We sell a magnetically levitated turbomolecular pump of about 1,000 L/s to makers of vacuum tools, and we need our own controller for it.
One controller levitates, drives and brakes one pump, in a rack or on a bench.

1. Pump: five bearing axes with ten 8 ohm coils (0.4 A bias, 2 A peak) and inductive sensors. The three-phase motor is wound for a 48 V inverter and takes 860 W in run-up. The rotor stores 85 kJ at full speed.
2. Stop the rotor within 10 minutes of a command.
3. If mains fails, keep the rotor up until it is slow enough to land on its touchdown bearings.
4. No scheduled replacement of parts in the first four years.
5. Mains: 200 to 240 V, 50/60 Hz, from a 10 A circuit.
6. Rack: 3U half-rack panel to IEC 60297, 132.5 x 210 mm, four M3 screws on 122.5 x 198.12 mm. Guide rails 112 mm apart carry the weight. Depth at most 480 mm without cables.
7. Mass at most 9 kg.
8. Rear cables: mains (circular plastic, shell 17, 3 pins), motor (MIL-DTL-5015, shell 18, 4 contacts), bearing (bayonet, shell 22, 55 contacts). Each may be pulled with 100 N. Tool signals use D-sub 15; RS-232 and RS-485 share a D-sub 9.
9. Service port: D-sub 25 for a hooded plug, on the right-hand side near the front. Plugging in takes 85 N.
10. Operators start, stop, reset and read speed and faults at the front.
11. Room air 0 to 40 C. Someone will lean on the top with 200 N.
12. IP20: no live part within reach of a 12 mm test finger. At most 0.1 ohm from earth to any metal panel.
13. 1,500 a year. Factory cost at most EUR 1,400, tooling at most EUR 20,000.
14. We have sheet-metal, machining, coating and electronics assembly shops, and regular suppliers of castings, mouldings, extrusions, cut film, circuit boards, cable sets and catalogue parts.

**Design reasoning**

**Energy in, energy out**

1. **Buy the mains converter.** The motor takes 860 W / 48 V = 18 A. The ten coils at bias take 10 x 0.4² x 8 = 13 W. A catalogue 48 V unit limited to 21 A covers both. At 1,200 VA and 200 V the box draws 6 A, so an 8 A slow fuse suits the 10 A circuit. A converter of our own would add development and approval cost that 1,500 a year can't carry within the cost aim.

2. **Let the rotor feed its own bearings.** A battery would hold the magnets through a mains failure, but it ages and would need replacing on a schedule. The spinning rotor already holds 85 kJ. With the motor generating into the 48 V bus, that would feed an estimated 45 W load for 85,000 / 45 = 1,900 s, before losses. So the magnets' 24 V comes from the bus, and a transistor blocks current back into the dead converter. There is no battery.

3. **Brake into a heavy resistor.** Ten minutes for 85 kJ means at least 142 W. A 15 ohm resistor, switched in at about 53.6 V and out at 52.7 V, takes at least 52.7² / 15 = 185 W while on, so the stop needs about 7.7 minutes of on-time. The part is aluminium-clad, rated 300 W, and weighs 0.95 kg. With no cooling at all it would rise 85,000 / (950 x 0.9) = 99 K, to 139 C in 40 C air. Its thermostat opens at 160 C and turns the converter off.

**Two storeys in 3U**

4. **Stack the boards over the power parts.** At the 480 mm limit, after fan and keys, one floor gives about 446 x 197 = 88,000 mm². Converter, resistor, inverter board, the two large control boards, interface board and service board cover about as much, before filter, sink fan, sockets or wires. So the heavy parts stand on the floor, and the control and amplifier boards lie on a shelf 72 mm above it. The body is then 395 mm long.

5. **Deep chassis, shallow cover.** A flat tray with a deep cover would put the service port's wall on a loose piece and its board on another. Instead the chassis is a U with 91 mm walls, which holds port, board and side slots together. The cover turns down only 18.5 mm. The shelf's flanges stand behind the seam and take screws from both pieces.

6. **Nothing proud above or below.** The body is 110 mm high between rails 112 mm apart. Top and rear-floor screws are countersunk. The converter's screw heads, 3.1 mm high, hide in dimples 3.5 mm deep. The feet unscrew.

7. **Steel sheet.** Aluminium would save mass, but the steel design weighs 7.4 kg against 9 kg allowed, and steel is cheaper. Outside pieces are DC01 with powder coat. Inside pieces are galvanised DX51D and need no coat.

**Three sources of heat**

8. **A finned sink with its own fan.** Screwing the transistors to the chassis floor would save a part. But the sink's 5 mm aluminium base spreads heat about (200 x 5) / (50 x 1.21) = 17 times better than the floor. The sink is 6063, 184 x 65.5 x 24 mm, with eight fins. Their gaps are 6.5 mm wide and 19 mm deep, which extrudes readily. About 0.064 m² of wetted surface at an assumed 22 W/m²K gives 21 K for 30 W. Eight TO-247 transistors lie on its top under the inverter board, and their screws go in through 8 mm holes in that board.

9. **An 80 mm rear fan for the rest.** Of 189 slots of 19 x 4 mm, eight lie over the front frame's flange; the other 181 open 131 cm², against 36 cm² in the fan's ring. At an estimated 43 m³/h, 220 W while braking warms the air by about 16 K.

10. **The brake resistor last in the stream.** It stands on 12 mm posts just ahead of the rear fan, inside a steel duct. The duct keeps its heat off the wires and the case's walls.

**Faces that people and cables touch**

11. **Rear panel.** It is 1.52 mm steel, thicker than the other folded sheet because it carries the cables. Nine M4 screws hold it, two of them through floor tabs at its lower edge.

12. **Front.** A 2.28 mm flat panel carries the display, six keys and six lamps. A 0.25 mm clear polyester film closes display and lamps. The keys stand 1.75 mm proud of the film, so a finger can work their 0.3 mm travel. A folded frame joins the panel to the case.

13. **Service port.** The socket's flange sits 5 mm behind the wall's face. A mated plug's flange stays 6.1 mm off it, so the hood clears the wall by 1.1 mm.

14. **Earth.** Chassis and rear panel have earth wires on M4 studs. Cover, shelf and front are earthed by their screws, on seats masked from the coat.

**Making 1,500 a year**

- Chassis, cover, rear panel: turret punched, folded, powder coated. Dedicated press dies would use up the tooling money. The turret asks for webs wider than the sheet is thick.
- Shelf, front frame, duct, fan bracket: punched from galvanised sheet and folded, with self-clinching nuts where screws enter.
- Front panel: punched flat, tumbled, coated. Port plate: punched and tapped.
- Heat sink: extruded, sawn, drilled, tapped, anodised. Its extrusion die is a tooling cost.
- Film and thermal pad: cut on steel-rule dies.
- Boards: FR4, machine placed and soldered.
- Bought: converter, line filter, resistor, fans, sockets, switch, fuse holder, display, keys, fasteners.

**Assembly, from the floor up**

1. Press standoffs, studs and nuts into the chassis before coating; then fit the feet.
2. Fit port plate, service board, resistor, duct, sink fan on its bracket, filter and converter.
3. Screw down the sink. Lay the pad, lower the inverter board with its transistors, and screw through it.
4. Load the rear panel and solder the leads to its sockets at the bench. Fit it, then connect the mains, motor and brake wiring while the floor is still open.
5. Fit the complete front.
6. Lower the shelf with its two boards, the front leads rising through its notch. Six screws hold it.
7. Plug and tie the harnesses, test, and close the cover with ten screws.

**Check against the brief**

- 1, pump: steady current is about 19.5 A of 21 A: 18 A for the motor, 0.6 A for the inverter's 30 W and 0.9 A for the other 45 W, the last two to be measured. Five coils peaking at 2 A during run-up would take 160 W, or 3.3 A, so the firmware must cut the motor's current meanwhile; this and levitation are to be tested.
- 2, stop in 10 minutes: about 7.7 by calculation; to be tested.
- 3, mains loss: 85 kJ lasts 1,900 s at 45 W, before losses. The lowest speed at which the motor still holds up the bus has to be worked out and set against the pump's safe landing speed, then tested.
- 4, four years: no battery; fan life, estimated at five years, to be tested. The life of the converter's capacitors and own fan is to be worked out from its maker's data.
- 5, mains: met, 6 A at 200 V.
- 6, rack: met. Panel and holes have the sizes asked for, the body is 110 mm high with its feet off, and depth is 429 mm from keys to fan screws.
- 7, mass: met, 7.4 kg.
- 8, cables: all five sockets are fitted. Three pulls at once load nine screws with 33 N each on average; bending of the panel is to be tested.
- 9, service port: position met. The 85 N acts 12.6 mm above the floor, on posts 7.5 mm apart, and pulls two of them with about 72 N each; to be tested.
- 10, front controls: keys for start, stop and reset and a two-line display are there, but the six keys look alike. Their legends aren't in the model yet and must be printed on the film.
- 11, air and leaning: the sink reaches about 61 C in 40 C air, to be tested. The cover sags about 4 mm under 200 N by the plate formula, with 28 mm between boards and cover; to be tested.
- 12, finger: openings met. Slots are 4 mm wide, other gaps are under 8 mm, and the mains inlet's pins lose their supply once its plug is out. How fast the filter's capacitors discharge, and earth resistance, are to be tested.
- 13, cost: neither unit nor tooling is costed; parts, shop hours and dies must be priced before release. The bought converter, steel, turret work and rule dies serve it.

Trade-offs I accept:

- The rear is crowded. The fan stands 10.5 mm from the mains barrel and 18.7 mm from the motor barrel, so fingers reach the coupling rings from the outer side.
- The rear fan's plug lies under the cover, so changing the fan means ten more screws.
- The sink fan breathes from a gap of about 24 mm behind the front, and only about 15 mm where the key board stands in it.
- In a rack the side slots have only 5 mm to the edge of the bay, and a neighbour on the right blocks the service port. Neither point is settled: the heat test must be run between neighbours, and the buyer must say whether the unit may be drawn out for service.
- Chassis and cover are too long for our tumbler and need their edges brushed by hand.
- The RS-485 line has no terminator inside, so the last plug must hold it.

design.py (build123d, millimetres) builds the pieces and their assembly, and ends with product, the parts list, where each made piece names the folder of its shop programs. Its other words: bodies: what moves as one, the first standing still; joins: how the copies of a body hold; joints: a tree, each at 0 in the pose drawn; holds_by: the pair that keeps a setting, or hand, or load; order: each copy with the way it comes from, and how far; show: about six seconds of the product at work; yearly: how many are made in a year; spec: the ratings, loads, sizes and flows of such a product; harnesses: wires and cables with their ends, holds and runs, cut to length. Part 1 of 2:

FILE: design.py
"""Half-rack power unit for a magnetically levitated turbomolecular pump."""
from build123d import *

# Case: x runs back from the front panel, heights count from the table
LENGTH, WIDTH = 395, 200
BASE_Z, SEAM_Z, TOP_Z, SEAM_GAP = 12, 103, 122, 0.5
T, REAR_T, BEND_R = 1.21, 1.52, 1.2  # 18 gauge sheet, and 16 gauge under the sockets
PLAY = 0.3  # a side between nested sheets, for two coats and the scatter of the bends
FLOOR_Z, INNER_W = BASE_Z + T, WIDTH - 2 * (T + PLAY)
CLEAR = {3: 3.4, 4: 4.5}  # clearance holes by thread
CLINCH = {3: 4.2, 4: 5.4}  # holes for self-clinching nuts and standoffs by thread
SIDES = (-1, 1)

# Screws in each side (x, z), and in top and bottom (x, y), where nothing but the feet stands proud: the case slides between rack rails
SUNK_HEAD, SUNK_HOLE = 7.5, 5.9  # countersink for M4 after DIN 965
SHELF_XS, REAR_X, UPPER_Z, LOWER_Z = (25, 145, 265), 385, 110, 94.5
COVER_SCREWS = [(x, UPPER_Z) for x in (*SHELF_XS, REAR_X)]
SHELF_SCREWS = [(x, LOWER_Z) for x in SHELF_XS]
REAR_SCREWS = [(REAR_X, LOWER_Z), (REAR_X, 23)]
FRONT_SCREWS = [(9, 42)]
TOP_SCREWS = [(7.5, 0), (REAR_X, 55)]
FOOT_D, FOOT_SEAT = 20, 4.5
FEET = [(x, side * 80) for x in (50, 320) for side in SIDES]

# Vents
SLOT_L, SLOT_W, SLOT_PITCH = 19, 4, 7
SIDE_SLOT_XS = [22.5 + SLOT_PITCH * k for k in range(22)]
SIDE_SLOT_ZS = [29.5 + 21.5 * k for k in range(3)]
TOP_SLOT_XS = [15 + SLOT_PITCH * k for k in range(9)]
TOP_SLOT_YS = [23 * (k - 3.5) for k in range(8)]

# Service port, which takes the place of most of the lowest slots on its side
PORT_X, PORT_Z, PORT = 76.5, 26, (75, 14)
PORT_RECESS = 5  # of the socket's flange; a mated plug's flange stays 6.1 off it (IEC 60807-3), so its hood clears the wall
PORT_PLATE, PORT_MOUTH, PORT_SCREW_PITCH, PORT_SPARE_PITCH = (99, 22), (54, 14), 85, 65
PORT_SCREWS = [(PORT_X + side * PORT_SCREW_PITCH / 2, PORT_Z) for side in SIDES]
SIDE_SLOTS = {side: [(x, z) for z in SIDE_SLOT_ZS for x in SIDE_SLOT_XS
                     if side > 0 or z > SIDE_SLOT_ZS[0] or x not in SIDE_SLOT_XS[1:16]] for side in SIDES}
WALL_HOLES = {1: SHELF_SCREWS + REAR_SCREWS + FRONT_SCREWS, -1: SHELF_SCREWS + REAR_SCREWS + FRONT_SCREWS + PORT_SCREWS}


def corners(centre, a, b):
    """A pattern of four holes."""
    return [(centre[0] + i * a / 2, centre[1] + j * b / 2) for i in SIDES for j in SIDES]


# Front panel: half a rack wide, 3U high, holes 39 x 5.08 apart, after IEC 60297; places on front and rear are (z, y)
PANEL, PANEL_T, PANEL_AT = (132.5, 210), 2.28, ((BASE_Z + TOP_Z) / 2, 0)
RACK_HOLES = corners(PANEL_AT, 122.5, 39 * 5.08)
PANEL_STUDS = corners(PANEL_AT, 90, 160)
OVERLAY, OVERLAY_T, OVERLAY_R = (110, 186), 0.25, 3
DISPLAY_AT, DISPLAY, BEZEL, SCREEN = (91, 0), (37, 116), (27, 97), (18.5, 83)  # 20 x 2 module
DISPLAY_CUT, DISPLAY_PITCH, DISPLAY_SOCKET = (20, 84), (29, 108), (6, -25, -8)
KEYPAD_AT, KEY_PITCH, KEY_HOLE, LAMP_PITCH, LAMP_HOLE = (48, 0), 17, 8, 11, 6.2
KEYS = [(-5, KEY_PITCH * (2.5 - k)) for k in range(6)]  # from the keypad's middle
LAMPS = [(10, LAMP_PITCH * (2.5 - k)) for k in range(6)]
KEY_H, KEY_SEAT, KEY_TRAVEL = 12, 2.7, 0.3

# Front frame and rear panel: flanged at the sides and the top; the rear panel also has two floor tabs
END_Z, END_FLANGE, RELIEF = 14, 17, 2
END_H, END_NOTCH = TOP_Z - T - PLAY - END_Z, BEND_R + T + RELIEF
CORNER_D, END_CORNERS = 4, [(END_Z + END_H - END_NOTCH, side * (INNER_W / 2 - END_NOTCH)) for side in SIDES]
TAB_SCREWS = [(REAR_X, -35), (REAR_X, 29)]  # floor tabs take the pull of the cables
TAB_W, TAB_RELIEF, TAB_Z = 24, (13, 4), FLOOR_Z + PLAY
FRAME_WINDOW = (90, 124)
FAN_AT, FAN, FAN_T, GUARD_WIRE = (76, -8), dict(size=80, pitch=71.5, bore=76, hub=35), 25, 1.6
# Round sockets: place, flange, hole pitch, barrel, its length, body behind the flange
MAINS = dict(at=(73, -72), flange=35, pitch=28.6, barrel=27, length=19, body=24)  # circular plastic, shell 17
MOTOR = dict(at=(79, 65), flange=35, pitch=27, barrel=28.6, length=17, body=26)  # MIL-DTL-5015, shell 18
BEARING = dict(at=(36, 72), flange=41, pitch=31.75, barrel=34.9, length=18, body=31)  # bayonet, MIL-DTL-26482, shell 22
SOCKETS, SOCKET_FLANGE_T, SOCKET_PLAY, CUP_DEPTH = (MAINS, MOTOR, BEARING), 3, 1, 14
MAINS_PINS = [(0, -6), (6, 2), (-6, 2)]
MOTOR_PINS = corners((0, 0), 9, 9)
BEARING_PINS = [(3.3 * (i + j / 2), 2.86 * j) for j in range(4, -5, -1) for i in range(-4, 5)
                if i * i + i * j + j * j <= 13]  # coils above, sensors below, two rows between them
SWITCH_AT, SWITCH_CUT, SWITCH_TABS, SWITCH_DEPTH, ROCKER_TILT = (33, -64), (28.5, 22), (14, 11), 26, 8
FUSE_AT, FUSE_HOLE, FUSE_TAB_PITCH, FUSE_DEPTH = (33, -86), 12.4, 8, 32
FUSE_NOTCH, FUSE_NOTCH_AT = (2, 2), (FUSE_AT[0] + FUSE_HOLE / 2, FUSE_AT[1])  # keeps the holder from turning
BOND_AT = (49.5, -91)  # outside earth terminal, with 7 clear all round for a socket
REAR_EARTH_AT = (80, 89)  # cover, shelf and front are earthed by their screws, on bare spots
# D-sub sockets after IEC 60807-3: jack post pitch by number of ways
DSUB_PITCH, DSUB_H, DSUB_FLANGE_T, POST_THREAD, POST_HOLE = {9: 25, 15: 33.3, 25: 47.04}, 12.5, 0.8, 2.85, 3.2
DSUB_INSET = 9.12  # from the board's edge to the middle of the pins and board locks
DSUB_CUTS = {9: (11.4, 20.5), 15: (11.4, 28.8)}  # for mounting behind the panel
REAR_DSUBS = {9: -77.5, 15: 72}  # y by number of ways

# On the floor
SUPPLY_AT, SUPPLY, SUPPLY_STEP = (103, -21.5), (152.4, 101.6, 41), 16  # 6 x 4 inch case
SUPPLY_PITCH, TERMINAL_PITCH, TERMINAL_H, ENABLE_Z = (120, 80), 13, 24, 37
TERMINALS = ["L", "N", "PE", "+48V", "GND", "GND 2"]
DIMPLE_D, DIMPLE_H = 11, 3.5  # the supply stands on dimples, which take in the heads of its screws
FILTER_AT, FILTER, FILTER_PITCH, FILTER_BUSH, FILTER_TAB_PITCH, EAR_T = (268, -81), (46, 32, 29.5), 66, 4, 16, 1
EARTH_STUDS = [(341, -90), (213, -52), (213, -13), (262, 86), (341, 90)]  # mains, supply, 0 V, pump, rear panel
WASHER_T, LUG_T, EARTH_NUT_H, CAPTIVE_T = 0.5, 0.8, 4.6, 1.3
BRIDGE, FLOOR_BRIDGE = (20, 5, 3.5), (338, 70)  # for cable ties
SUPPLY_PLACE, SUPPLY_SCREWS = Pos(*SUPPLY_AT, FLOOR_Z + DIMPLE_H), corners(SUPPLY_AT, *SUPPLY_PITCH)
FILTER_STUDS = [(FILTER_AT[0] + side * FILTER_PITCH / 2, FILTER_AT[1]) for side in SIDES]

# Brake resistor: last in the air's way, on standoffs, in a duct that shields case and wires and leads to the fan
RESISTOR_AT, RESISTOR_L, RESISTOR, RESISTOR_FOOT = (308, -3), 165, (135, 80, 40), (50, 2)
RESISTOR_PITCH, RESISTOR_POST, RESISTOR_POST_D = (150, 30), 12, 7.1
RESISTOR_PLACE, RESISTOR_POSTS = Pos(*RESISTOR_AT, BASE_Z + RESISTOR_POST), corners(RESISTOR_AT, *RESISTOR_PITCH)
DUCT_X, DUCT_L, DUCT_W, DUCT_STUD_XS = 241, 151, 96, (255, 360)
STAND_H, STAND_FOOT, STAND_HOLE = 71, 13, 7.5  # duct and fan bracket, on which the loose shelf rests
DUCT_PLACE = Pos(0, RESISTOR_AT[1], FLOOR_Z + STAND_H - T)
DUCT_HOLES = [(x, side * (DUCT_W / 2 + STAND_HOLE)) for x in DUCT_STUD_XS for side in SIDES]
ROOF_BRIDGES, WALL_BRIDGE = [((288, 15), 90), ((305, -3), 90), ((335, -5), 0)], (340, 24)  # place and angle; x and depth

# Heat sink: it stands on its fins, located by the standoffs between them, and carries the power devices and the inverter board
SINK_AT, SINK_L, SINK_H, SINK_BASE, SINK_R = (147, 63.5), 184, 24, 5, 0.8
FINS, FIN_T, FIN_PITCH = 8, 2.5, 9
SINK_W = (FINS - 1) * FIN_PITCH + FIN_T
SINK_HOLES, SINK_POST, SPACER_H = corners((0, 0), 120, 6 * FIN_PITCH), 20, 10
DEVICES = [(20 * (k - 3.5), FIN_PITCH) for k in range(8)]  # screws of the TO-247 cases
DEVICE_T, LEG_PITCH, LEG_REACH, LEG_HOLE, DRIVER_HOLE = 5, 5.45, 20, 1.5, 8
PAD, PAD_T, PAD_AT = (162, 27), 0.3, (0, 5)
THERMISTOR_AT, THERMISTOR_L = (83, -FIN_PITCH), 12
# Its own fan blows air from the side slots through the fins and along both faces of the board
SINK_FAN, SINK_FAN_X, SINK_FAN_H, BRACKET_W = dict(size=60, pitch=50, bore=57, hub=31), 26, 36, 66
BRACKET_PLACE = Location(Plane((SINK_FAN_X, SINK_AT[1], FLOOR_Z), x_dir=(0, -1, 0), z_dir=(-1, 0, 0)))
BRACKET_NUTS, BRACKET_HOLES = corners((0, SINK_FAN_H), SINK_FAN["pitch"], SINK_FAN["pitch"]), (-12, 12)
SINK_FAN_PLACE = BRACKET_PLACE * Location((0, SINK_FAN_H, 0), (180, 0, 0))

# Shelf; the leads from the front stand up in its open notch
SHELF_X, SHELF_L, SHELF_Z, SHELF_H = 18, 254, 85, 32
SHELF_NUTS = SHELF_SCREWS + COVER_SCREWS[:-1]
NOTCH_Y, NOTCH_W, NOTCH_DEPTH, STRIP_L, REAR_STRIP_Y = -56, 56, 18, 48, 71

# Boards: size, screw holes and place
PCB_T, SHORT_POST, FRONT_POST, HANGER = 1.6, 6, 10, 18
DECK_BOARD, DECK_HOLES = (220, 84), corners((0, 0), 210, 74) + [(0, -37), (0, 37)]
RIBBON_X, RIBBON_Y = -30, 28  # the headers that join the two boards on the shelf
INVERTER, INVERTER_HOLES = (SINK_L, 66), corners((0, 0), 174, 6 * FIN_PITCH)
KEYPAD, KEYPAD_HOLES = (40, 116), corners((0, 0), 32, 108)
SERVICE, SERVICE_HOLES, SERVICE_SOCKET_X = (104, 15), corners((0, 0), 96, 7.5), 14
INTERFACE, INTERFACE_HOLES = (44, 186), [(15, -54), (15, 44)]
CONTROL_PLACE, AMPLIFIER_PLACE = [Pos(157, side * 46, SHELF_Z + SHORT_POST) for side in SIDES]
SINK_TOP = Pos(*SINK_AT, FLOOR_Z + SINK_H)
INVERTER_PLACE = SINK_TOP * Pos(0, 0, SPACER_H)
SERVICE_PLACE = Pos(PORT_X - SERVICE_SOCKET_X, PORT_RECESS + DSUB_FLANGE_T + (SERVICE[1] - WIDTH) / 2, BASE_Z + SHORT_POST)
INTERFACE_PLACE = Pos(LENGTH - REAR_T - DSUB_FLANGE_T - INTERFACE[0] / 2, 0, END_Z + END_H - HANGER - PCB_T)
DSUB_Z = INTERFACE_PLACE.position.Z + PCB_T + DSUB_H / 2


def shifted(centre, points):
    x, y, *_ = centre
    return [(x + u, y + v) for u, v in points]


def from_rear(points):
    return [(LENGTH - x, other) for x, other in points]


REAR_SIDE_NUTS, REAR_TOP_NUT = from_rear(REAR_SCREWS + COVER_SCREWS[-1:]), from_rear(TOP_SCREWS)[1]
SERVICE_POSTS = shifted(SERVICE_PLACE.position, SERVICE_HOLES)
DECK_POSTS = shifted(CONTROL_PLACE.position, DECK_HOLES) + shifted(AMPLIFIER_PLACE.position, DECK_HOLES)
HANGERS = shifted(INTERFACE_PLACE.position, INTERFACE_HOLES)
FRONT_POSTS = corners(DISPLAY_AT, *DISPLAY_PITCH) + shifted(KEYPAD_AT, KEYPAD_HOLES)
SOCKET_SCREWS = [p for s in SOCKETS for p in corners(s["at"], s["pitch"], s["pitch"])]
FAN_SCREWS, SINK_POSTS = corners(FAN_AT, FAN["pitch"], FAN["pitch"]), shifted(SINK_AT, SINK_HOLES)
STAND_STUDS = shifted(DUCT_PLACE.position, DUCT_HOLES) + shifted(BRACKET_PLACE.position, [(-T - STAND_HOLE, y) for y in BRACKET_HOLES])
FLOOR_STUDS = STAND_STUDS + FILTER_STUDS
REAR_POSTS = [(DSUB_Z, y + side * DSUB_PITCH[ways] / 2) for ways, y in REAR_DSUBS.items() for side in SIDES]

# Plugs, from pin 1 on
AXES = ["X1", "Y1", "X2", "Y2", "Z"]
MAGNETS = [axis + pole for axis in AXES for pole in "PM"]
KEY_NETS = ["KEY_START", "KEY_STOP", "KEY_RESET", "KEY_MODE", "KEY_UP", "KEY_DOWN"]
LAMP_NETS = ["LAMP_POWER", "LAMP_ACCEL", "LAMP_NORMAL", "LAMP_BRAKE", "LAMP_REMOTE", "LAMP_ALARM"]
REMOTE_INS, REMOTE_OUTS = ["START", "STOP", "RESET", "INTERLOCK"], ["NORMAL", "ALARM", "TURNING"]
PLUGS = {
    "supply": ["GND", "+48V"],
    "motor": ["W", "V", "U"],
    "brake": ["BRAKE", "BRAKE_FEED"],
    "24 V": ["+24V", "GND"],
    "fan": ["GND", "FAN_FEED", "FAN_SPEED"],
    "sink fan": ["GND", "SINK_FAN_FEED", "SINK_FAN_SPEED"],
    "thermistor": ["SINK_TEMP", "GND"],
    "drive": ["CONTROL_FEED", "GND", "ARM", "ENABLE", "RUN", "GND", *[s + p for p in "UVW" for s in ("PWM_", "I_", "EMF_")],
              "SINK_TEMP", "BUS_SENSE", "MAINS_SENSE", "BRAKE_SENSE", "SINK_FAN_SPEED", "GND", "GND"],
    "amplifier": ["GND"] * 3 + [s + m for m in MAGNETS for s in ("PWM_", "I_")] + ["GND"] * 3,
    "coils": [m + end for m in MAGNETS[::-1] for end in ("_A", "_B")],
    "sensors": ["CARRIER_A", "CARRIER_B", *["GAP_" + m for m in MAGNETS], "PICKUP", "GND", "PUMP_TEMP", "GND", "GND", "GND"],
    "interface": ["+3V3", "GND", "TX232", "RX232", "TX485", "RX485", "DE485", *REMOTE_INS, *REMOTE_OUTS],
    "keys": ["+3V3", "GND", *KEY_NETS, *LAMP_NETS],
    "display": ["GND", "+5V", "SDA", "SCL"],
    "service": ["+3V3", "GND", "SERVICE_TX", "SERVICE_RX"],
}

UP, DOWN = (Align.CENTER, Align.CENTER, Align.MIN), (Align.CENTER, Align.CENTER, Align.MAX)


# Features that several pieces share
def holes(d, places, depth=None):
    with Locations(*places):
        Hole(d / 2, depth)


def countersinks(places):
    """From the underside."""
    with Locations(*[Location((x, y, 0), (180, 0, 0)) for x, y in places]):
        CounterSinkHole(SUNK_HOLE / 2, SUNK_HEAD / 2, counter_sink_angle=90)


def window(size, *places):
    with Locations(*places):
        Box(*size, 2 * PANEL_T, mode=Mode.SUBTRACT)


def leg(side, width, x, z):
    """A place on the outside of a channel's leg, looking in."""
    return Location((x, side * width / 2, z), (90 * side, 0, 0))


def channel(start, length, width, height, t=T):
    """Sheet bent to a U along x, its underside on z = 0."""
    with BuildPart() as bent:
        with BuildSketch(Plane.YZ.offset(start)) as section:
            Rectangle(width, height, align=(Align.CENTER, Align.MIN))
            with Locations((0, t)):
                Rectangle(width - 2 * t, height, align=(Align.CENTER, Align.MIN), mode=Mode.SUBTRACT)
            fillet(section.vertices().group_by(Axis.Y)[1], BEND_R)
            fillet(section.vertices().group_by(Axis.Y)[0], BEND_R + t)
        extrude(amount=length)
    return bent.part


def bent_strip(start, length, points):
    """Sheet along x whose middle runs through the points (y, z)."""
    with BuildPart() as strip:
        with BuildSketch(Plane.YZ.offset(start)):
            with BuildLine():
                FilletPolyline(*points, radius=BEND_R + T / 2)
            trace(line_width=T)
        extrude(amount=length, dir=(1, 0, 0))
    return strip.part


def bridge():
    span, band, rise = BRIDGE
    with BuildPart() as form:
        with BuildSketch(Plane.XZ):
            Trapezoid(span, rise, 45, align=(Align.CENTER, Align.MIN))
        extrude(amount=band / 2, both=True)
    return form.part


def dimple():
    with BuildPart() as form:
        Cone(DIMPLE_D / 2 + DIMPLE_H, DIMPLE_D / 2, DIMPLE_H, align=UP)
    return form.part


def raise_forms(form, places):
    """Each place lies on the face from which the form rises."""
    for z, mode in ((0, Mode.ADD), (-T, Mode.SUBTRACT)):
        with Locations(*places), Locations((0, 0, z)):
            add(form, mode=mode)


def end_wall(side_screws, top_screw, t=T):
    """Three flanges with open, relieved corners. x is the height; screws are given as (depth, z) and (depth, y)."""
    with BuildPart() as wall:
        with Locations((END_Z, 0)):
            add(channel(0, END_H - END_NOTCH, INNER_W, END_FLANGE, t))
            add(channel(END_NOTCH - INNER_W / 2, INNER_W - 2 * END_NOTCH, 2 * END_H, END_FLANGE, t), rotation=(0, 0, 90))
        split(bisect_by=Plane.YZ.offset(END_Z))
        holes(CORNER_D, END_CORNERS)
        holes(CLINCH[4], [leg(side, INNER_W, z, depth) for side in SIDES for depth, z in side_screws], t)
        holes(CLINCH[4], [top_flange(*top_screw)], t)
    return wall.part


def floor_tab(depth, y):
    with BuildPart() as tab:
        with Locations((TAB_Z + END_NOTCH, y)):
            add(channel(-TAB_W / 2, TAB_W, 2 * END_NOTCH, END_FLANGE, REAR_T), rotation=(0, 0, 90))
        split(bisect_by=Plane.YZ.offset(TAB_Z + END_NOTCH), keep=Keep.BOTTOM)
        holes(CLINCH[4], [Location((TAB_Z, y, depth), (0, 90, 0))], REAR_T)
    return tab.part


def top_flange(depth, y):
    return Location((END_Z + END_H, y, depth), (0, -90, 0))


# Made pieces
def make_chassis():
    with BuildPart() as chassis:
        add(channel(0, LENGTH, WIDTH, SEAM_Z - BASE_Z))
        for side in SIDES:
            with BuildSketch(Plane.XZ.offset(-side * WIDTH / 2)):
                with Locations(*shifted((0, -BASE_Z), SIDE_SLOTS[side])):
                    SlotOverall(SLOT_L, SLOT_W, rotation=90)
            extrude(amount=T, both=True, mode=Mode.SUBTRACT)
            holes(CLEAR[4], [leg(side, WIDTH, x, z - BASE_Z) for x, z in WALL_HOLES[side]], T)
        window(PORT, leg(-1, WIDTH, PORT_X, PORT_Z - BASE_Z))
        raise_forms(bridge(), [(*FLOOR_BRIDGE, T)])
        raise_forms(dimple(), [(x, y, T) for x, y in SUPPLY_SCREWS])
        holes(CLEAR[4], SUPPLY_SCREWS)
        countersinks(TAB_SCREWS)
        holes(CLINCH[3], SERVICE_POSTS + SINK_POSTS)
        holes(RESISTOR_POST_D, RESISTOR_POSTS)
        holes(3, FLOOR_STUDS)
        holes(4, EARTH_STUDS)
        holes(CLINCH[4], FEET)
    return chassis.part


def make_cover():
    """Drawn on its back, as it is bent."""
    with BuildPart() as cover:
        add(channel(0, LENGTH, WIDTH, TOP_Z - SEAM_Z - SEAM_GAP))
        with BuildSketch():
            with Locations(*[(x, y) for x in TOP_SLOT_XS for y in TOP_SLOT_YS]):
                SlotOverall(SLOT_L, SLOT_W, rotation=90)
        extrude(amount=T, mode=Mode.SUBTRACT)
        countersinks([(x, -y) for x, y in TOP_SCREWS])
        holes(CLEAR[4], [leg(side, WIDTH, x, TOP_Z - z) for side in SIDES for x, z in COVER_SCREWS], T)
    return cover.part


def make_shelf():
    with BuildPart() as shelf:
        add(channel(SHELF_X, SHELF_L, INNER_W, SHELF_H))
        holes(CLINCH[4], [leg(side, INNER_W, x, z - SHELF_Z) for side in SIDES for x, z in SHELF_NUTS], T)
        holes(CLINCH[3], DECK_POSTS)
        window((2 * NOTCH_DEPTH, NOTCH_W), (SHELF_X, NOTCH_Y))
    return shelf.part


DUCT_BRIDGES = [Location((*at, T), angle) for at, angle in ROOF_BRIDGES]
DUCT_BRIDGES += [Location((WALL_BRIDGE[0], side * DUCT_W / 2, T - WALL_BRIDGE[1]), (-90 * side, 0, 90)) for side in SIDES]


def make_brake_duct():
    """A hat section, the underside of its roof on z = 0."""
    wall, foot = (DUCT_W - T) / 2, 1.5 * T - STAND_H
    half = [(wall, T / 2), (wall, foot), (DUCT_W / 2 + STAND_FOOT, foot)]
    with BuildPart() as duct:
        add(bent_strip(DUCT_X, DUCT_L, [(-y, z) for y, z in half[::-1]] + half))
        holes(CLEAR[3], DUCT_HOLES)
        raise_forms(bridge(), DUCT_BRIDGES)
    return duct.part


def make_fan_bracket():
    """y is the height."""
    with BuildPart() as bracket:
        add(bent_strip(-BRACKET_W / 2, BRACKET_W, [(STAND_H, T / 2), (T / 2, T / 2), (T / 2, T + STAND_FOOT)]))
        holes(SINK_FAN["bore"], [(0, SINK_FAN_H)])
        holes(CLINCH[4], BRACKET_NUTS)
        holes(CLEAR[3], [leg(1, 0, x, T + STAND_HOLE) for x in BRACKET_HOLES], T)
    return bracket.part


def make_front_frame():
    with BuildPart() as frame:
        add(end_wall(FRONT_SCREWS, TOP_SCREWS[0]))
        window(FRAME_WINDOW, PANEL_AT)
        holes(CLEAR[3], PANEL_STUDS)
    return frame.part


def make_rear_panel():
    with BuildPart() as panel:
        add(end_wall(REAR_SIDE_NUTS, REAR_TOP_NUT, REAR_T))
        for depth, y in from_rear(TAB_SCREWS):
            with BuildSketch(), Locations((TAB_Z, y)):
                Rectangle(2 * END_NOTCH, TAB_W + TAB_RELIEF[1])
                with GridLocations(0, TAB_W + TAB_RELIEF[1], 1, 2):
                    SlotOverall(*TAB_RELIEF)
            extrude(amount=REAR_T, mode=Mode.SUBTRACT)
            add(floor_tab(depth, y))
        holes(CLINCH[3], [top_flange(*p) for p in from_rear(HANGERS)], REAR_T)
        holes(FAN["bore"], [FAN_AT])
        holes(CLINCH[4], FAN_SCREWS)
        for socket in SOCKETS:
            holes(socket["body"] + SOCKET_PLAY, [socket["at"]])
        holes(CLINCH[3], SOCKET_SCREWS)
        for ways, y in REAR_DSUBS.items():
            window(DSUB_CUTS[ways], (DSUB_Z, y))
            window((POST_HOLE, DSUB_PITCH[ways]), (DSUB_Z, y))
        holes(POST_HOLE, REAR_POSTS)
        window(SWITCH_CUT, SWITCH_AT)
        holes(FUSE_HOLE, [FUSE_AT])
        window(FUSE_NOTCH, FUSE_NOTCH_AT)
        holes(4, [BOND_AT, REAR_EARTH_AT])
    return panel.part


def make_front_panel():
    with BuildPart() as panel:
        with Locations(PANEL_AT):
            Box(*PANEL, PANEL_T, align=UP)
        holes(CLEAR[3], RACK_HOLES)
        holes(3, PANEL_STUDS)
        holes(CLINCH[3], FRONT_POSTS)
        window(DISPLAY_CUT, DISPLAY_AT)
        holes(KEY_HOLE, shifted(KEYPAD_AT, KEYS))
        holes(LAMP_HOLE, shifted(KEYPAD_AT, LAMPS))
    return panel.part


def make_overlay():
    """Clear film that closes display and lamps; the keys stand out through it."""
    with BuildPart() as overlay:
        with BuildSketch():
            with Locations(PANEL_AT):
                RectangleRounded(*OVERLAY, OVERLAY_R)
        extrude(amount=OVERLAY_T)
        holes(KEY_HOLE, shifted(KEYPAD_AT, KEYS))
    return overlay.part


def make_port_plate():
    with BuildPart() as plate:
        Box(*PORT_PLATE, PANEL_T, align=UP)
        window(PORT_MOUTH, (0, 0))
        holes(CLINCH[4], [(side * PORT_SCREW_PITCH / 2, 0) for side in SIDES])
        holes(3, [(side * PORT_SPARE_PITCH / 2, 0) for side in SIDES])  # tapped and left empty
    return plate.part


def sink_section():
    with BuildSketch() as section:
        Rectangle(SINK_W, SINK_BASE, align=(Align.CENTER, Align.MAX))
        with GridLocations(FIN_PITCH, 0, FINS, 1):
            Rectangle(FIN_T, SINK_H, align=(Align.CENTER, Align.MAX))
        fillet(section.vertices(), SINK_R)
    return section.sketch


SINK_TAPS = DEVICES + INVERTER_HOLES + [THERMISTOR_AT]


def make_heat_sink():
    with BuildPart() as sink:
        with BuildSketch(Plane.YZ):
            add(sink_section())
        extrude(amount=SINK_L / 2, both=True)
        holes(3, SINK_TAPS)
        holes(CLEAR[3], SINK_HOLES)
    return sink.part


def make_thermal_pad():
    with BuildPart() as pad:
        with Locations(PAD_AT):
            Box(*PAD, PAD_T, align=UP)
        holes(CLEAR[3], DEVICES)
    return pad.part


def bare_board(size, screw_holes):
    with BuildPart() as board:
        Box(*size, PCB_T, align=UP)
        holes(3.2, screw_holes)
    return board.part


def make_inverter_board():
    with BuildPart() as board:
        add(bare_board(INVERTER, INVERTER_HOLES))
        holes(LEG_HOLE, [(x + k * LEG_PITCH, y - LEG_REACH) for x, y in DEVICES for k in (-1, 0, 1)])
        holes(DRIVER_HOLE, DEVICES)  # the transistors' screws go in and out through these
    return board.part


def make_control_board():
    return bare_board(DECK_BOARD, DECK_HOLES)


def make_amplifier_board():
    return bare_board(DECK_BOARD, DECK_HOLES)


def make_key_board():
    return bare_board(KEYPAD, KEYPAD_HOLES)


def make_interface_board():
    return bare_board(INTERFACE, INTERFACE_HOLES + [(INTERFACE[0] / 2 - DSUB_INSET, y) for _, y in REAR_POSTS])


def make_service_board():
    locks = [(SERVICE_SOCKET_X + side * DSUB_PITCH[25] / 2, DSUB_INSET - SERVICE[1] / 2) for side in SIDES]
    return bare_board(SERVICE, SERVICE_HOLES + locks)


# Standard parts
def cross_recess(d, depth):
    with BuildPart() as recess:
        with BuildSketch(Plane.XZ, Plane.YZ):
            Polygon((0, -depth), (0.55 * d, 0), (-0.55 * d, 0), align=None)
        extrude(amount=d / 8, both=True)
    return recess.part


def make_screw(d, length):
    """ISO 7045 pan head."""
    head, high = {3: (5.6, 2.4), 4: (8, 3.1)}[d]
    with BuildPart() as screw:
        Cylinder(head / 2, high, align=UP)
        fillet(screw.edges().sort_by(Axis.Z)[-1], 0.6 * high)
        Cylinder(d / 2, length, align=DOWN)
        with Locations((0, 0, high)):
            add(cross_recess(d, 0.8 * high), mode=Mode.SUBTRACT)
    return screw.part


def make_sunk_screw():
    """DIN 965 M4 x 6, the top of its head on z = 0."""
    with BuildPart() as screw:
        Cone(2, SUNK_HEAD / 2, SUNK_HEAD / 2 - 2, align=DOWN)
        Cylinder(2, 6, align=DOWN)
        add(cross_recess(4, 2.2), mode=Mode.SUBTRACT)
    return screw.part


def make_device_screw():  # its captive spring washer and flat washer are drawn as one with it
    with BuildPart() as screw:
        Cylinder(3.5, WASHER_T, align=UP)
        Cylinder(3.1, CAPTIVE_T, align=UP)
        with Locations((0, 0, CAPTIVE_T)):
            add(make_screw(3, 12))
    return screw.part


def make_hexagon(flats, length, thread, depth, stud=0):
    """A nut; with a stud, a spacer or jack post."""
    with BuildPart() as hexagon:
        with BuildSketch():
            RegularPolygon(flats / 2, 6, major_radius=False)
        extrude(amount=length)
        holes(thread, [(0, 0, length)], depth)
        if stud:
            Cylinder(thread / 2, stud, align=DOWN)
    return hexagon.part


def make_earth_nut():
    with BuildPart() as nut:
        add(make_hexagon(7, EARTH_NUT_H, 4, EARTH_NUT_H))
        Cylinder(5, 0.8, align=UP)
        Hole(2)
    return nut.part


def make_standoff(length, d=3, outside=CLINCH[3]):
    with BuildPart() as standoff:
        Cylinder(outside / 2, length, align=UP)
        Hole(d / 2)
    return standoff.part


def make_clinch_nut(d):
    outside, high = {3: (6.3, 1.5), 4: (7.9, 2)}[d]
    with BuildPart() as nut:
        Cylinder(outside / 2, high, align=UP)
        Cylinder(CLINCH[d] / 2, 0.9, align=DOWN)
        Hole(d / 2)
    return nut.part


def make_stud(d, length):
    with BuildPart() as stud:
        Cylinder(d / 2, length, align=UP)
        chamfer(stud.edges().sort_by(Axis.Z)[-1], 0.4)
    return stud.part


def make_toothed_washer():
    with BuildPart() as washer:
        Cylinder(4, WASHER_T, align=UP)
        Hole(2.15)
    return washer.part


def make_foot():  # its moulded-in washer takes the screw's head
    with BuildPart() as foot:
        Cone(FOOT_D / 2 - 1.5, FOOT_D / 2, BASE_Z, align=DOWN)
        fillet(foot.edges().sort_by(Axis.Z)[0], 1.2)
        with Locations(Location((0, 0, -BASE_Z), (180, 0, 0))):
            CounterBoreHole(2.15, 4.5, BASE_Z - FOOT_SEAT)
    return foot.part


def make_edge_strip():
    """Round the edge of a sheet that lies on z = 0 and runs on toward +x."""
    with BuildPart() as strip:
        with Locations((2, 0, T / 2)):
            Box(6, STRIP_L, T + 2)
            fillet(strip.edges().filter_by(Axis.Y).group_by(Axis.X)[0], 1)
        Box(6, STRIP_L, T, align=(Align.MIN, Align.CENTER, Align.MIN), mode=Mode.SUBTRACT)
    return strip.part


# Bought units
def make_round_socket(socket, pins, pin_d, male=False, bayonet=False):
    r, length = socket["barrel"] / 2, socket["length"]
    with BuildPart() as shell:
        with BuildSketch():
            RectangleRounded(socket["flange"], socket["flange"], 3)
        extrude(amount=SOCKET_FLANGE_T)
        holes(3.2, corners((0, 0), socket["pitch"], socket["pitch"]))
        Cylinder(r, length, align=UP)
        chamfer(shell.edges().sort_by(Axis.Z)[-1], 0.8)
        Cylinder(socket["body"] / 2, CUP_DEPTH - 5, align=DOWN)
        holes(2 * r - 4, [(0, 0, length)], 12)
        if male:
            with Locations(*pins):
                Cylinder(pin_d / 2, length - 3, align=UP)
        else:
            Cylinder(r - 3.5, length - 1, align=UP)
            holes(pin_d - 0.6, [(x, y, length) for x, y in pins], 10)
        with Locations((0, r - 2, 0)):
            Box(2, 2, length - 1, align=UP)  # polarising key
        with Locations(*pins):
            Cylinder(pin_d / 2, CUP_DEPTH, align=DOWN)  # solder cups
        if bayonet:
            with Locations((0, 0, length - 4)), PolarLocations(r, 3, 30):
                Cylinder(1, 2.4, rotation=(0, 90, 0))
    return shell.part


def make_dsub(ways):
    """Right-angle socket on a board's edge, its mouth toward -y."""
    pitch = DSUB_PITCH[ways]
    face = Plane.XZ.shift_origin((0, 0, DSUB_H / 2)).offset(DSUB_FLANGE_T)
    with BuildPart() as dsub:
        with BuildSketch(face):
            Rectangle(pitch + 6, DSUB_H)
            with GridLocations(pitch, 0, 2, 1):
                Circle(POST_THREAD / 2, mode=Mode.SUBTRACT)
        extrude(amount=-13)
        with BuildSketch(face) as shell:
            Trapezoid(pitch - 8.7, 7.9, 80, rotation=180)
            fillet(shell.vertices(), 2.4)
            with Locations(*[(2.77 * (k - ways // 2) / 2, 1.42 * (-1) ** k) for k in range(ways)]):
                Circle(0.55, mode=Mode.SUBTRACT)
        extrude(amount=6)
    return dsub.part


def make_fan_frame(fan):
    """It draws in over the motor's struts, at z = 0."""
    size = fan["size"]
    with BuildPart() as frame:
        with BuildSketch():
            RectangleRounded(size, size, 4)
            Circle(fan["bore"] / 2, mode=Mode.SUBTRACT)
        extrude(amount=FAN_T)
        with BuildSketch():
            Circle(fan["hub"] / 2)
            Rectangle(size, 4)
            Rectangle(4, size)
        extrude(amount=3)
        holes(4.3, corners((0, 0), fan["pitch"], fan["pitch"]))
    return frame.part


def make_fan_rotor(fan):
    bore = fan["bore"]
    with BuildPart() as rotor:
        with Locations((0, 0, 13.9)):
            with PolarLocations(bore / 3, 7):
                Box(bore / 2.8, bore / 3.7, 1.2, rotation=(-40, 0, 0))
            Cylinder(bore / 2 - 1, 21, mode=Mode.INTERSECT)
            Cylinder(fan["hub"] / 2, 21)
    return rotor.part


def make_fan_guard():
    eyes = corners((0, 0), FAN["pitch"], FAN["pitch"])
    with BuildPart() as guard:
        with BuildSketch():
            for angle in (45, -45):
                Rectangle(FAN["pitch"] * 2 ** 0.5, GUARD_WIRE, rotation=angle)
            with Locations(*eyes):
                Circle(4)
        extrude(amount=GUARD_WIRE)
        holes(CLEAR[4], eyes)
        with Locations((0, 0, 1.25 * GUARD_WIRE)):
            for r in range(8, FAN["size"] // 2, 6):
                Torus(r, GUARD_WIRE / 2)
    return guard.part


def make_switch():
    high, wide = SWITCH_CUT
    with BuildPart() as switch:
        Box(wide + 3, high + 2.5, 2.2, align=UP)
        Box(wide - 0.3, high - 0.3, SWITCH_DEPTH - 9, align=DOWN)
        with BuildSketch(Plane.YZ):  # snaps
            Polygon((high / 2 - 0.2, -REAR_T), (high / 2 - 0.2, -11), (high / 2 + 0.55, -REAR_T - 0.6), align=None)
            mirror(about=Plane.YZ)
        extrude(amount=5, both=True)
        Box(wide - 1.7, high - 2.3, 11, mode=Mode.SUBTRACT)
        with GridLocations(*SWITCH_TABS[::-1], 2, 2), Locations((0, 0, -SWITCH_DEPTH)):
            Box(6.3, 0.8, 9, align=UP)
    return switch.part


def make_rocker():
    with BuildPart() as rocker:
        with BuildSketch(Plane.YZ):
            Polygon((-12, -1), (12, -1), (12, 4.5), (0, 2.8), (-12, 4.5), align=None)
        extrude(amount=10, both=True)
    return rocker.part


def make_fuse_holder():
    with BuildPart() as holder:
        Cylinder(7.5, 3, align=UP)
        window((8, 1.2), (0, 0, 4))  # the cap turns by a screwdriver
        Cylinder(6, FUSE_DEPTH - 6, align=DOWN)
        with Locations((0, 6)):
            Box(1.6, 1.8, 1, align=DOWN)  # key
        with GridLocations(0, FUSE_TAB_PITCH, 1, 2), Locations((0, 0, -FUSE_DEPTH)):
            Box(4.8, 0.8, 6, align=UP)
    return holder.part


def make_supply():
    with BuildPart() as supply:
        Box(*SUPPLY, align=UP)
        with Locations((0, 0, SUPPLY[2])), GridLocations(8, 36, 17, 2):
            Box(3, 30, 2, mode=Mode.SUBTRACT)  # vents
        holes(4, corners((0, 0), *SUPPLY_PITCH), 6)
    return supply.part


def make_terminal_strip():
    with BuildPart() as strip:
        with Locations(((SUPPLY[0] + SUPPLY_STEP) / 2, 0)):
            Box(SUPPLY_STEP, len(TERMINALS) * TERMINAL_PITCH, TERMINAL_H, align=UP)
            with GridLocations(0, TERMINAL_PITCH, 1, len(TERMINALS) + 1):
                Box(SUPPLY_STEP, 1.5, TERMINAL_H + 8, align=UP)  # barriers between the terminals
    return strip.part


def make_line_filter():
    with BuildPart() as can:
        Box(*FILTER, align=UP)
        fillet(can.edges().filter_by(Axis.Z), 3)
        with BuildSketch():
            SlotCenterToCenter(FILTER_PITCH, 10)
        extrude(amount=EAR_T)
        holes(CLEAR[3], [(side * FILTER_PITCH / 2, 0) for side in SIDES])
    return can.part


def make_filter_terminals():
    """Two tabs in the insulator at one end of the can."""
    with BuildPart() as insulator:
        with Locations(Location((FILTER[0] / 2, 0, FILTER[2] / 2), (0, 90, 0))):
            Box(14, FILTER_TAB_PITCH + 10, FILTER_BUSH, align=UP)
            with GridLocations(0, FILTER_TAB_PITCH, 1, 2):
                Box(0.8, 6.3, FILTER_BUSH + 8, align=UP)
    return insulator.part


def make_brake_resistor():
    """Wire cemented into a ribbed aluminium case, with a foot at each end."""
    length, width, height = RESISTOR
    with BuildPart() as resistor:
        with BuildSketch(Plane.YZ):
            Rectangle(width, height, align=(Align.CENTER, Align.MIN))
            with Locations((0, height)), GridLocations(7, 0, 11, 1):
                Rectangle(4, 8, mode=Mode.SUBTRACT)
        extrude(amount=length / 2, both=True)
        Box(RESISTOR_L, *RESISTOR_FOOT, align=UP)
        holes(CLEAR[4], corners((0, 0), *RESISTOR_PITCH))
    return resistor.part


def make_transistor():
    """TO-247 on its back, about its screw hole, with the legs bent up."""
    with BuildPart() as device:
        with Locations((0, -4.4)):
            Box(15.9, 21, DEVICE_T, align=UP)
        Hole(1.8)
        with Locations(*[(k * LEG_PITCH, -LEG_REACH, 2.2) for k in (-1, 0, 1)]):
            Box(1.2, 6, 0.6, align=(Align.CENTER, Align.MIN, Align.MIN))
            Box(1.2, 0.6, SPACER_H + 0.5, align=UP)
    return device.part


def make_thermistor():
    """Potted in the barrel of a ring lug."""
    with BuildPart() as lug:
        Cylinder(3.5, LUG_T, align=UP)
        Box(THERMISTOR_L, 4, LUG_T, align=(Align.MIN, Align.CENTER, Align.MIN))
        with BuildSketch(Plane.YZ.offset(THERMISTOR_L)), Locations((0, 2.2)):
            Circle(2)
        extrude(amount=-THERMISTOR_L / 2)
        Hole(1.6)
    return lug.part


def make_display():
    with BuildPart() as display:
        Box(*DISPLAY, PCB_T, align=DOWN)
        holes(CLEAR[3], corners((0, 0), *DISPLAY_PITCH))
        Box(*BEZEL, 7, align=UP)
        Box(*SCREEN, 7, align=UP, mode=Mode.SUBTRACT)
        with Locations(DISPLAY_SOCKET):
            Box(19, 42, -DISPLAY_SOCKET[2], align=UP)  # serial adapter and its socket
    return display.part


def make_screen():
    with BuildPart() as screen:
        Box(*SCREEN, 6.6, align=UP)
    return screen.part


def make_key_switch():
    with BuildPart() as switch:
        Box(12, 12, 3.5, align=UP)
        holes(7, [(0, 0, 3.5)], 0.8 + KEY_TRAVEL)
    return switch.part


def make_key_button():
    with BuildPart() as button:
        with Locations((0, 0, KEY_SEAT)):
            Cylinder(3.4, KEY_H - KEY_SEAT, align=UP)
        chamfer(button.edges().sort_by(Axis.Z)[-1], 0.3)
    return button.part


def make_lamp():
    with BuildPart() as lamp:
        Cylinder(2.5, 8.6, align=UP)
        fillet(lamp.edges().sort_by(Axis.Z)[-1], 2.4)
        Cylinder(2.9, 1, align=UP)
    return lamp.part


# Places, each with its z pointing out of the face
def on_side(side, x, z):
    return Location((x, side * WIDTH / 2, z), (-90 * side, 0, 0))


def on_rear(at, out=0):
    return Location(Plane((LENGTH + out, at[1], at[0]), x_dir=(0, 1, 0), z_dir=(1, 0, 0)))


def on_front(at=(0, 0), out=0):
    return Location((-out, at[1], at[0]), (0, -90, 0))


def under(x, y, z=BASE_Z):
    return Location((x, y, z), (180, 0, 0))


FLIP = Rot(180, 0, 0)
BOARD_FACE = PANEL_T - FRONT_POST  # of display and key board

if __name__ == "__main__":
    m3x6, m3x8, m3x10 = [make_screw(3, length) for length in (6, 8, 10)]
    m4x6, m4x8, m4x30 = [make_screw(4, length) for length in (6, 8, 30)]
    sunk_screw, device_screw, resistor_post = make_sunk_screw(), make_device_screw(), make_standoff(RESISTOR_POST, 4, RESISTOR_POST_D)
    short_post, front_post, hanger, sink_post = [make_standoff(length) for length in (SHORT_POST, FRONT_POST, HANGER, SINK_POST)]
    nut3, nut4, washer = make_hexagon(5.5, 2.4, 3, 2.4), make_earth_nut(), make_toothed_washer()
    spacer, jack_post = make_hexagon(5.5, SPACER_H, 3, 6, 6), make_hexagon(4.8, 5, POST_THREAD, 4, 6)
    stud3, stud4, foot, edge_strip = make_stud(3, 8), make_stud(4, 10), make_foot(), make_edge_strip()
    transistor, key_switch, key_button, lamp = make_transistor(), make_key_switch(), make_key_button(), make_lamp()
    clinch3, clinch4, filter_terminals = make_clinch_nut(3), make_clinch_nut(4), make_filter_terminals()
    behind_flange = under(0, 0, -2 * T - PLAY)
    rear_nuts = [on_side(side, *p) for side in SIDES for p in from_rear(REAR_SIDE_NUTS)]
    rear_nuts += [Pos(*TOP_SCREWS[1], TOP_Z)] + [under(*p) for p in TAB_SCREWS]
    frame_nuts = [on_side(side, *p) for side in SIDES for p in FRONT_SCREWS] + [Pos(*TOP_SCREWS[0], TOP_Z)]
    port = SERVICE_PLACE * Pos(SERVICE_SOCKET_X, -SERVICE[1] / 2, PCB_T)
    port_posts = [port * Location((side * DSUB_PITCH[25] / 2, -DSUB_FLANGE_T, DSUB_H / 2), (90, 0, 0)) for side in SIDES]
    rear_dsub = {ways: INTERFACE_PLACE * Location((INTERFACE[0] / 2, y, PCB_T), (0, 0, 90)) for ways, y in REAR_DSUBS.items()}
    earths = [Pos(x, y, FLOOR_Z) for x, y in EARTH_STUDS] + [on_rear(REAR_EARTH_AT, -REAR_T) * FLIP, on_rear(BOND_AT)]
    lugs = [LUG_T] * (len(earths) - 1) + [0]  # the outside terminal is left for the user's wire
    assembly = Compound(children=[
        Pos(0, 0, BASE_Z) * make_chassis(),  # Chassis-1
        under(0, 0, TOP_Z) * make_cover(),  # Cover-1
        *[on_side(side, *p) * m4x6 for side in SIDES for p in COVER_SCREWS],  # Cover screw
        *[Pos(x, y, TOP_Z) * sunk_screw for x, y in TOP_SCREWS],  # Top screw
        *[Pos(x, y, BASE_Z) * foot for x, y in FEET],  # Foot
        *[under(x, y, BASE_Z - FOOT_SEAT) * m4x8 for x, y in FEET],  # Foot screw
        *[Pos(x, y, FLOOR_Z) * clinch4 for x, y in FEET],  # Foot nut
        *[place * Pos(0, 0, -t) * stud4 for place, t in zip(earths, [T] * len(EARTH_STUDS) + [REAR_T] * 2)],  # Earth stud
        *[place * washer for place in earths],  # Toothed washer
        *[place * Pos(0, 0, WASHER_T + lug) * nut4 for place, lug in zip(earths, lugs)],  # Earth nut

        leg(-1, WIDTH - 2 * T, PORT_X, PORT_Z) * make_port_plate(),  # Port plate-1
        *[on_side(-1, *p) * m4x6 for p in PORT_SCREWS],  # Port screw
        *[on_side(-1, *p) * under(0, 0, -T - PANEL_T) * clinch4 for p in PORT_SCREWS],  # Port nut
        *[Pos(x, y, BASE_Z) * short_post for x, y in SERVICE_POSTS],  # Floor standoff
        SERVICE_PLACE * make_service_board(),  # Service board-1
        *[SERVICE_PLACE * Pos(x, y, PCB_T) * m3x6 for x, y in SERVICE_HOLES],  # Service board screw
        port * make_dsub(25),  # Service socket-1
        *[place * jack_post for place in port_posts],  # Port jack post

        SUPPLY_PLACE * make_supply(),  # Power supply-1
        SUPPLY_PLACE * make_terminal_strip(),  # Terminal strip-1
        *[under(*p, BASE_Z + DIMPLE_H) * m4x6 for p in SUPPLY_SCREWS],  # Supply screw
        Pos(*FILTER_AT, FLOOR_Z) * make_line_filter(),  # Line filter-1
        *[Location((*FILTER_AT, FLOOR_Z), turn) * filter_terminals for turn in (0, 180)],  # Filter terminals
        *[Pos(x, y, BASE_Z) * resistor_post for x, y in RESISTOR_POSTS],  # Resistor standoff
        RESISTOR_PLACE * make_brake_resistor(),  # Brake resistor-1
        *[Pos(x, y, BASE_Z + RESISTOR_POST + RESISTOR_FOOT[1]) * m4x8 for x, y in RESISTOR_POSTS],  # Resistor screw
        DUCT_PLACE * make_brake_duct(),  # Brake duct-1
        BRACKET_PLACE * make_fan_bracket(),  # Fan bracket-1
        *[BRACKET_PLACE * Pos(x, y, T) * clinch4 for x, y in BRACKET_NUTS],  # Bracket nut
        SINK_FAN_PLACE * make_fan_frame(SINK_FAN),  # Sink fan frame-1
        SINK_FAN_PLACE * make_fan_rotor(SINK_FAN),  # Sink fan rotor-1
        *[BRACKET_PLACE * under(x, y, -FAN_T) * m4x30 for x, y in BRACKET_NUTS],  # Sink fan screw
        *[Pos(x, y, BASE_Z) * stud3 for x, y in FLOOR_STUDS],  # Floor stud
        *[Pos(*p, FLOOR_Z + (T if p in STAND_STUDS else EAR_T)) * nut3 for p in FLOOR_STUDS],  # Floor nut

        *[Pos(x, y, BASE_Z) * sink_post for x, y in SINK_POSTS],  # Sink standoff
        SINK_TOP * make_heat_sink(),  # Heat sink-1
        *[SINK_TOP * Pos(x, y) * m3x10 for x, y in SINK_HOLES],  # Sink screw
        SINK_TOP * Pos(*THERMISTOR_AT) * make_thermistor(),  # Thermistor-1
        SINK_TOP * Pos(*THERMISTOR_AT, LUG_T) * m3x6,  # Lug screw-1
        SINK_TOP * make_thermal_pad(),  # Thermal pad-1
        *[SINK_TOP * Pos(x, y, PAD_T) * transistor for x, y in DEVICES],  # Transistor
        *[SINK_TOP * Pos(x, y, PAD_T + DEVICE_T) * device_screw for x, y in DEVICES],  # Device screw
        *[SINK_TOP * Pos(x, y) * spacer for x, y in INVERTER_HOLES],  # Spacer
        INVERTER_PLACE * make_inverter_board(),  # Inverter board-1
        *[INVERTER_PLACE * Pos(x, y, PCB_T) * m3x6 for x, y in INVERTER_HOLES],  # Inverter screw

        Pos(0, 0, SHELF_Z) * make_shelf(),  # Shelf-1
        *[on_side(side, *p) * m4x6 for side in SIDES for p in SHELF_SCREWS],  # Shelf screw
        *[on_side(side, *p) * behind_flange * clinch4 for side in SIDES for p in SHELF_NUTS],  # Shelf nut
        *[Pos(x, y, SHELF_Z) * short_post for x, y in DECK_POSTS],  # Shelf standoff
        Pos(SHELF_X + NOTCH_DEPTH, NOTCH_Y, SHELF_Z) * edge_strip,  # Edge strip-1
        Location((SHELF_X + SHELF_L, REAR_STRIP_Y, SHELF_Z), 180) * edge_strip,  # Edge strip-2
        CONTROL_PLACE * make_control_board(),  # Control board-1
        AMPLIFIER_PLACE * make_amplifier_board(),  # Amplifier board-1
        *[Pos(x, y, SHELF_Z + SHORT_POST + PCB_T) * m3x6 for x, y in DECK_POSTS],  # Deck screw

        on_front(out=-LENGTH) * make_rear_panel(),  # Rear panel-1
        *[on_side(side, *p) * m4x6 for side in SIDES for p in REAR_SCREWS],  # Rear screw
        *[under(*p) * sunk_screw for p in TAB_SCREWS],  # Tab screw
        *[place * under(0, 0, -T - PLAY - REAR_T) * clinch4 for place in rear_nuts],  # Rear nut
        on_rear(MAINS["at"]) * make_round_socket(MAINS, MAINS_PINS, 2.4, male=True),  # Mains inlet-1
        on_rear(MOTOR["at"]) * make_round_socket(MOTOR, MOTOR_PINS, 3),  # Motor socket-1
        on_rear(BEARING["at"]) * make_round_socket(BEARING, BEARING_PINS, 1.6, bayonet=True),  # Excitation socket-1
        *[on_rear(p, -REAR_T) * FLIP * clinch3 for p in SOCKET_SCREWS],  # Clinch nut
        *[on_rear(p, SOCKET_FLANGE_T) * m3x8 for p in SOCKET_SCREWS],  # Flange screw
        on_rear(SWITCH_AT) * make_switch(),  # Mains switch-1
        on_rear(SWITCH_AT) * Rot(ROCKER_TILT, 0, 0) * make_rocker(),  # Rocker-1
        on_rear(FUSE_AT) * make_fuse_holder(),  # Fuse holder-1
        on_rear(FUSE_AT, -REAR_T) * FLIP * make_hexagon(15, 3, 12, 3),  # Holder nut-1
        on_rear(FAN_AT) * make_fan_frame(FAN),  # Fan frame-1
        on_rear(FAN_AT) * make_fan_rotor(FAN),  # Fan rotor-1
        on_rear(FAN_AT, FAN_T) * make_fan_guard(),  # Fan guard-1
        *[on_rear(p, FAN_T + GUARD_WIRE) * m4x30 for p in FAN_SCREWS],  # Fan screw
        *[on_rear(p, -REAR_T) * FLIP * clinch4 for p in FAN_SCREWS],  # Fan nut
        *[under(x, y, END_Z + END_H) * hanger for x, y in HANGERS],  # Rear standoff
        INTERFACE_PLACE * make_interface_board(),  # Interface board-1
        *[INTERFACE_PLACE * under(x, y, 0) * m3x6 for x, y in INTERFACE_HOLES],  # Interface screw
        rear_dsub[9] * make_dsub(9),  # Serial socket-1
        rear_dsub[15] * make_dsub(15),  # Remote socket-1
        *[on_rear(p) * jack_post for p in REAR_POSTS],  # Rear jack post

        on_front() * make_front_panel(),  # Front panel-1
        on_front(out=PANEL_T) * make_overlay(),  # Overlay-1
        on_front() * FLIP * make_front_frame(),  # Front frame-1
        *[on_side(side, *p) * m4x6 for side in SIDES for p in FRONT_SCREWS],  # Frame screw
        *[place * behind_flange * clinch4 for place in frame_nuts],  # Frame nut
        *[on_front(p, PANEL_T) * FLIP * stud3 for p in PANEL_STUDS],  # Panel stud
        *[on_front(p, -T) * FLIP * nut3 for p in PANEL_STUDS],  # Panel nut
        *[on_front(p, PANEL_T) * FLIP * front_post for p in FRONT_POSTS],  # Front standoff
        on_front(DISPLAY_AT, BOARD_FACE) * make_display(),  # Display-1
        on_front(DISPLAY_AT, BOARD_FACE) * make_screen(),  # Screen-1
        on_front(KEYPAD_AT, BOARD_FACE - PCB_T) * make_key_board(),  # Key board-1
        *[on_front(p, BOARD_FACE) * key_switch for p in shifted(KEYPAD_AT, KEYS)],  # Key switch
        *[on_front(p, BOARD_FACE) * key_button for p in shifted(KEYPAD_AT, KEYS)],  # Key button
        *[on_front(p, BOARD_FACE) * lamp for p in shifted(KEYPAD_AT, LAMPS[:-1])],  # Lamp
        on_front(KEYPAD_AT, BOARD_FACE) * Pos(*LAMPS[-1]) * lamp,  # Alarm lamp-1
        *[on_front(p, BOARD_FACE - PCB_T) * FLIP * m3x6 for p in FRONT_POSTS],  # Front board screw
    ])

ABOVE, BELOW, FRONT, BACK, NEAR, FAR = (0, 0, 1), (0, 0, -1), (-1, 0, 0), (1, 0, 0), (0, -1, 0), (0, 1, 0)
PAINT = "#dcdcd8 paint"


def made(name, material, finish):
    return {name: {"folder": name.lower().replace(" ", "_"), "material": material, "finish": finish}}


def standard(name, *pieces, **more):
    return {piece: {"bought": name, **more} for piece in pieces}


def unit(name, material, finish, grams, **more):
    return {"bought": name, "material": material, "finish": finish, "grams": grams, **more}


def thread(male, d, pitch, start, end):
    return {"male": male, "d": d, "pitch": pitch, "from": start, "to": end}


def dsub_unit(ways):
    nuts = [thread(False, POST_THREAD, 0.635, (x, -DSUB_FLANGE_T, DSUB_H / 2), (x, 7, DSUB_H / 2))
            for x in (-DSUB_PITCH[ways] / 2, DSUB_PITCH[ways] / 2)]
    return unit(f"D-sub {ways} socket, right-angle, 4-40 nuts", "pbt", "#3a3634 plastic", 5 + ways // 3, threads=nuts)


def copies(name, last, first=1):
    return [f"{name}-{k}" for k in range(first, last + 1)]


def put(name, way, travel=40, count=1, first=1):
    return {"put": [name] if name[0] == "@" else copies(name, first + count - 1, first), "from": way, "travel": travel}


def both_sides(name, each, ways=(NEAR, FAR), travel=40):
    return [put(name, way, travel, each, k * each + 1) for k, way in enumerate(ways)]


def from_inside(name, each):
    return both_sides(name, each, (FAR, NEAR), 10)


def group(name, first, *steps):
    return {"group": name, "steps": [{"put": copies(first, 1)}, *steps]}


# Wiring
AT_BENCH, BEFORE_SHELF, AFTER_SHELF = "Flange screw-1", "Toothed washer-1", "Shelf screw-6"


def plug(board, ref, **more):
    return {"board": f"{board} board-1", "ref": ref, **more}
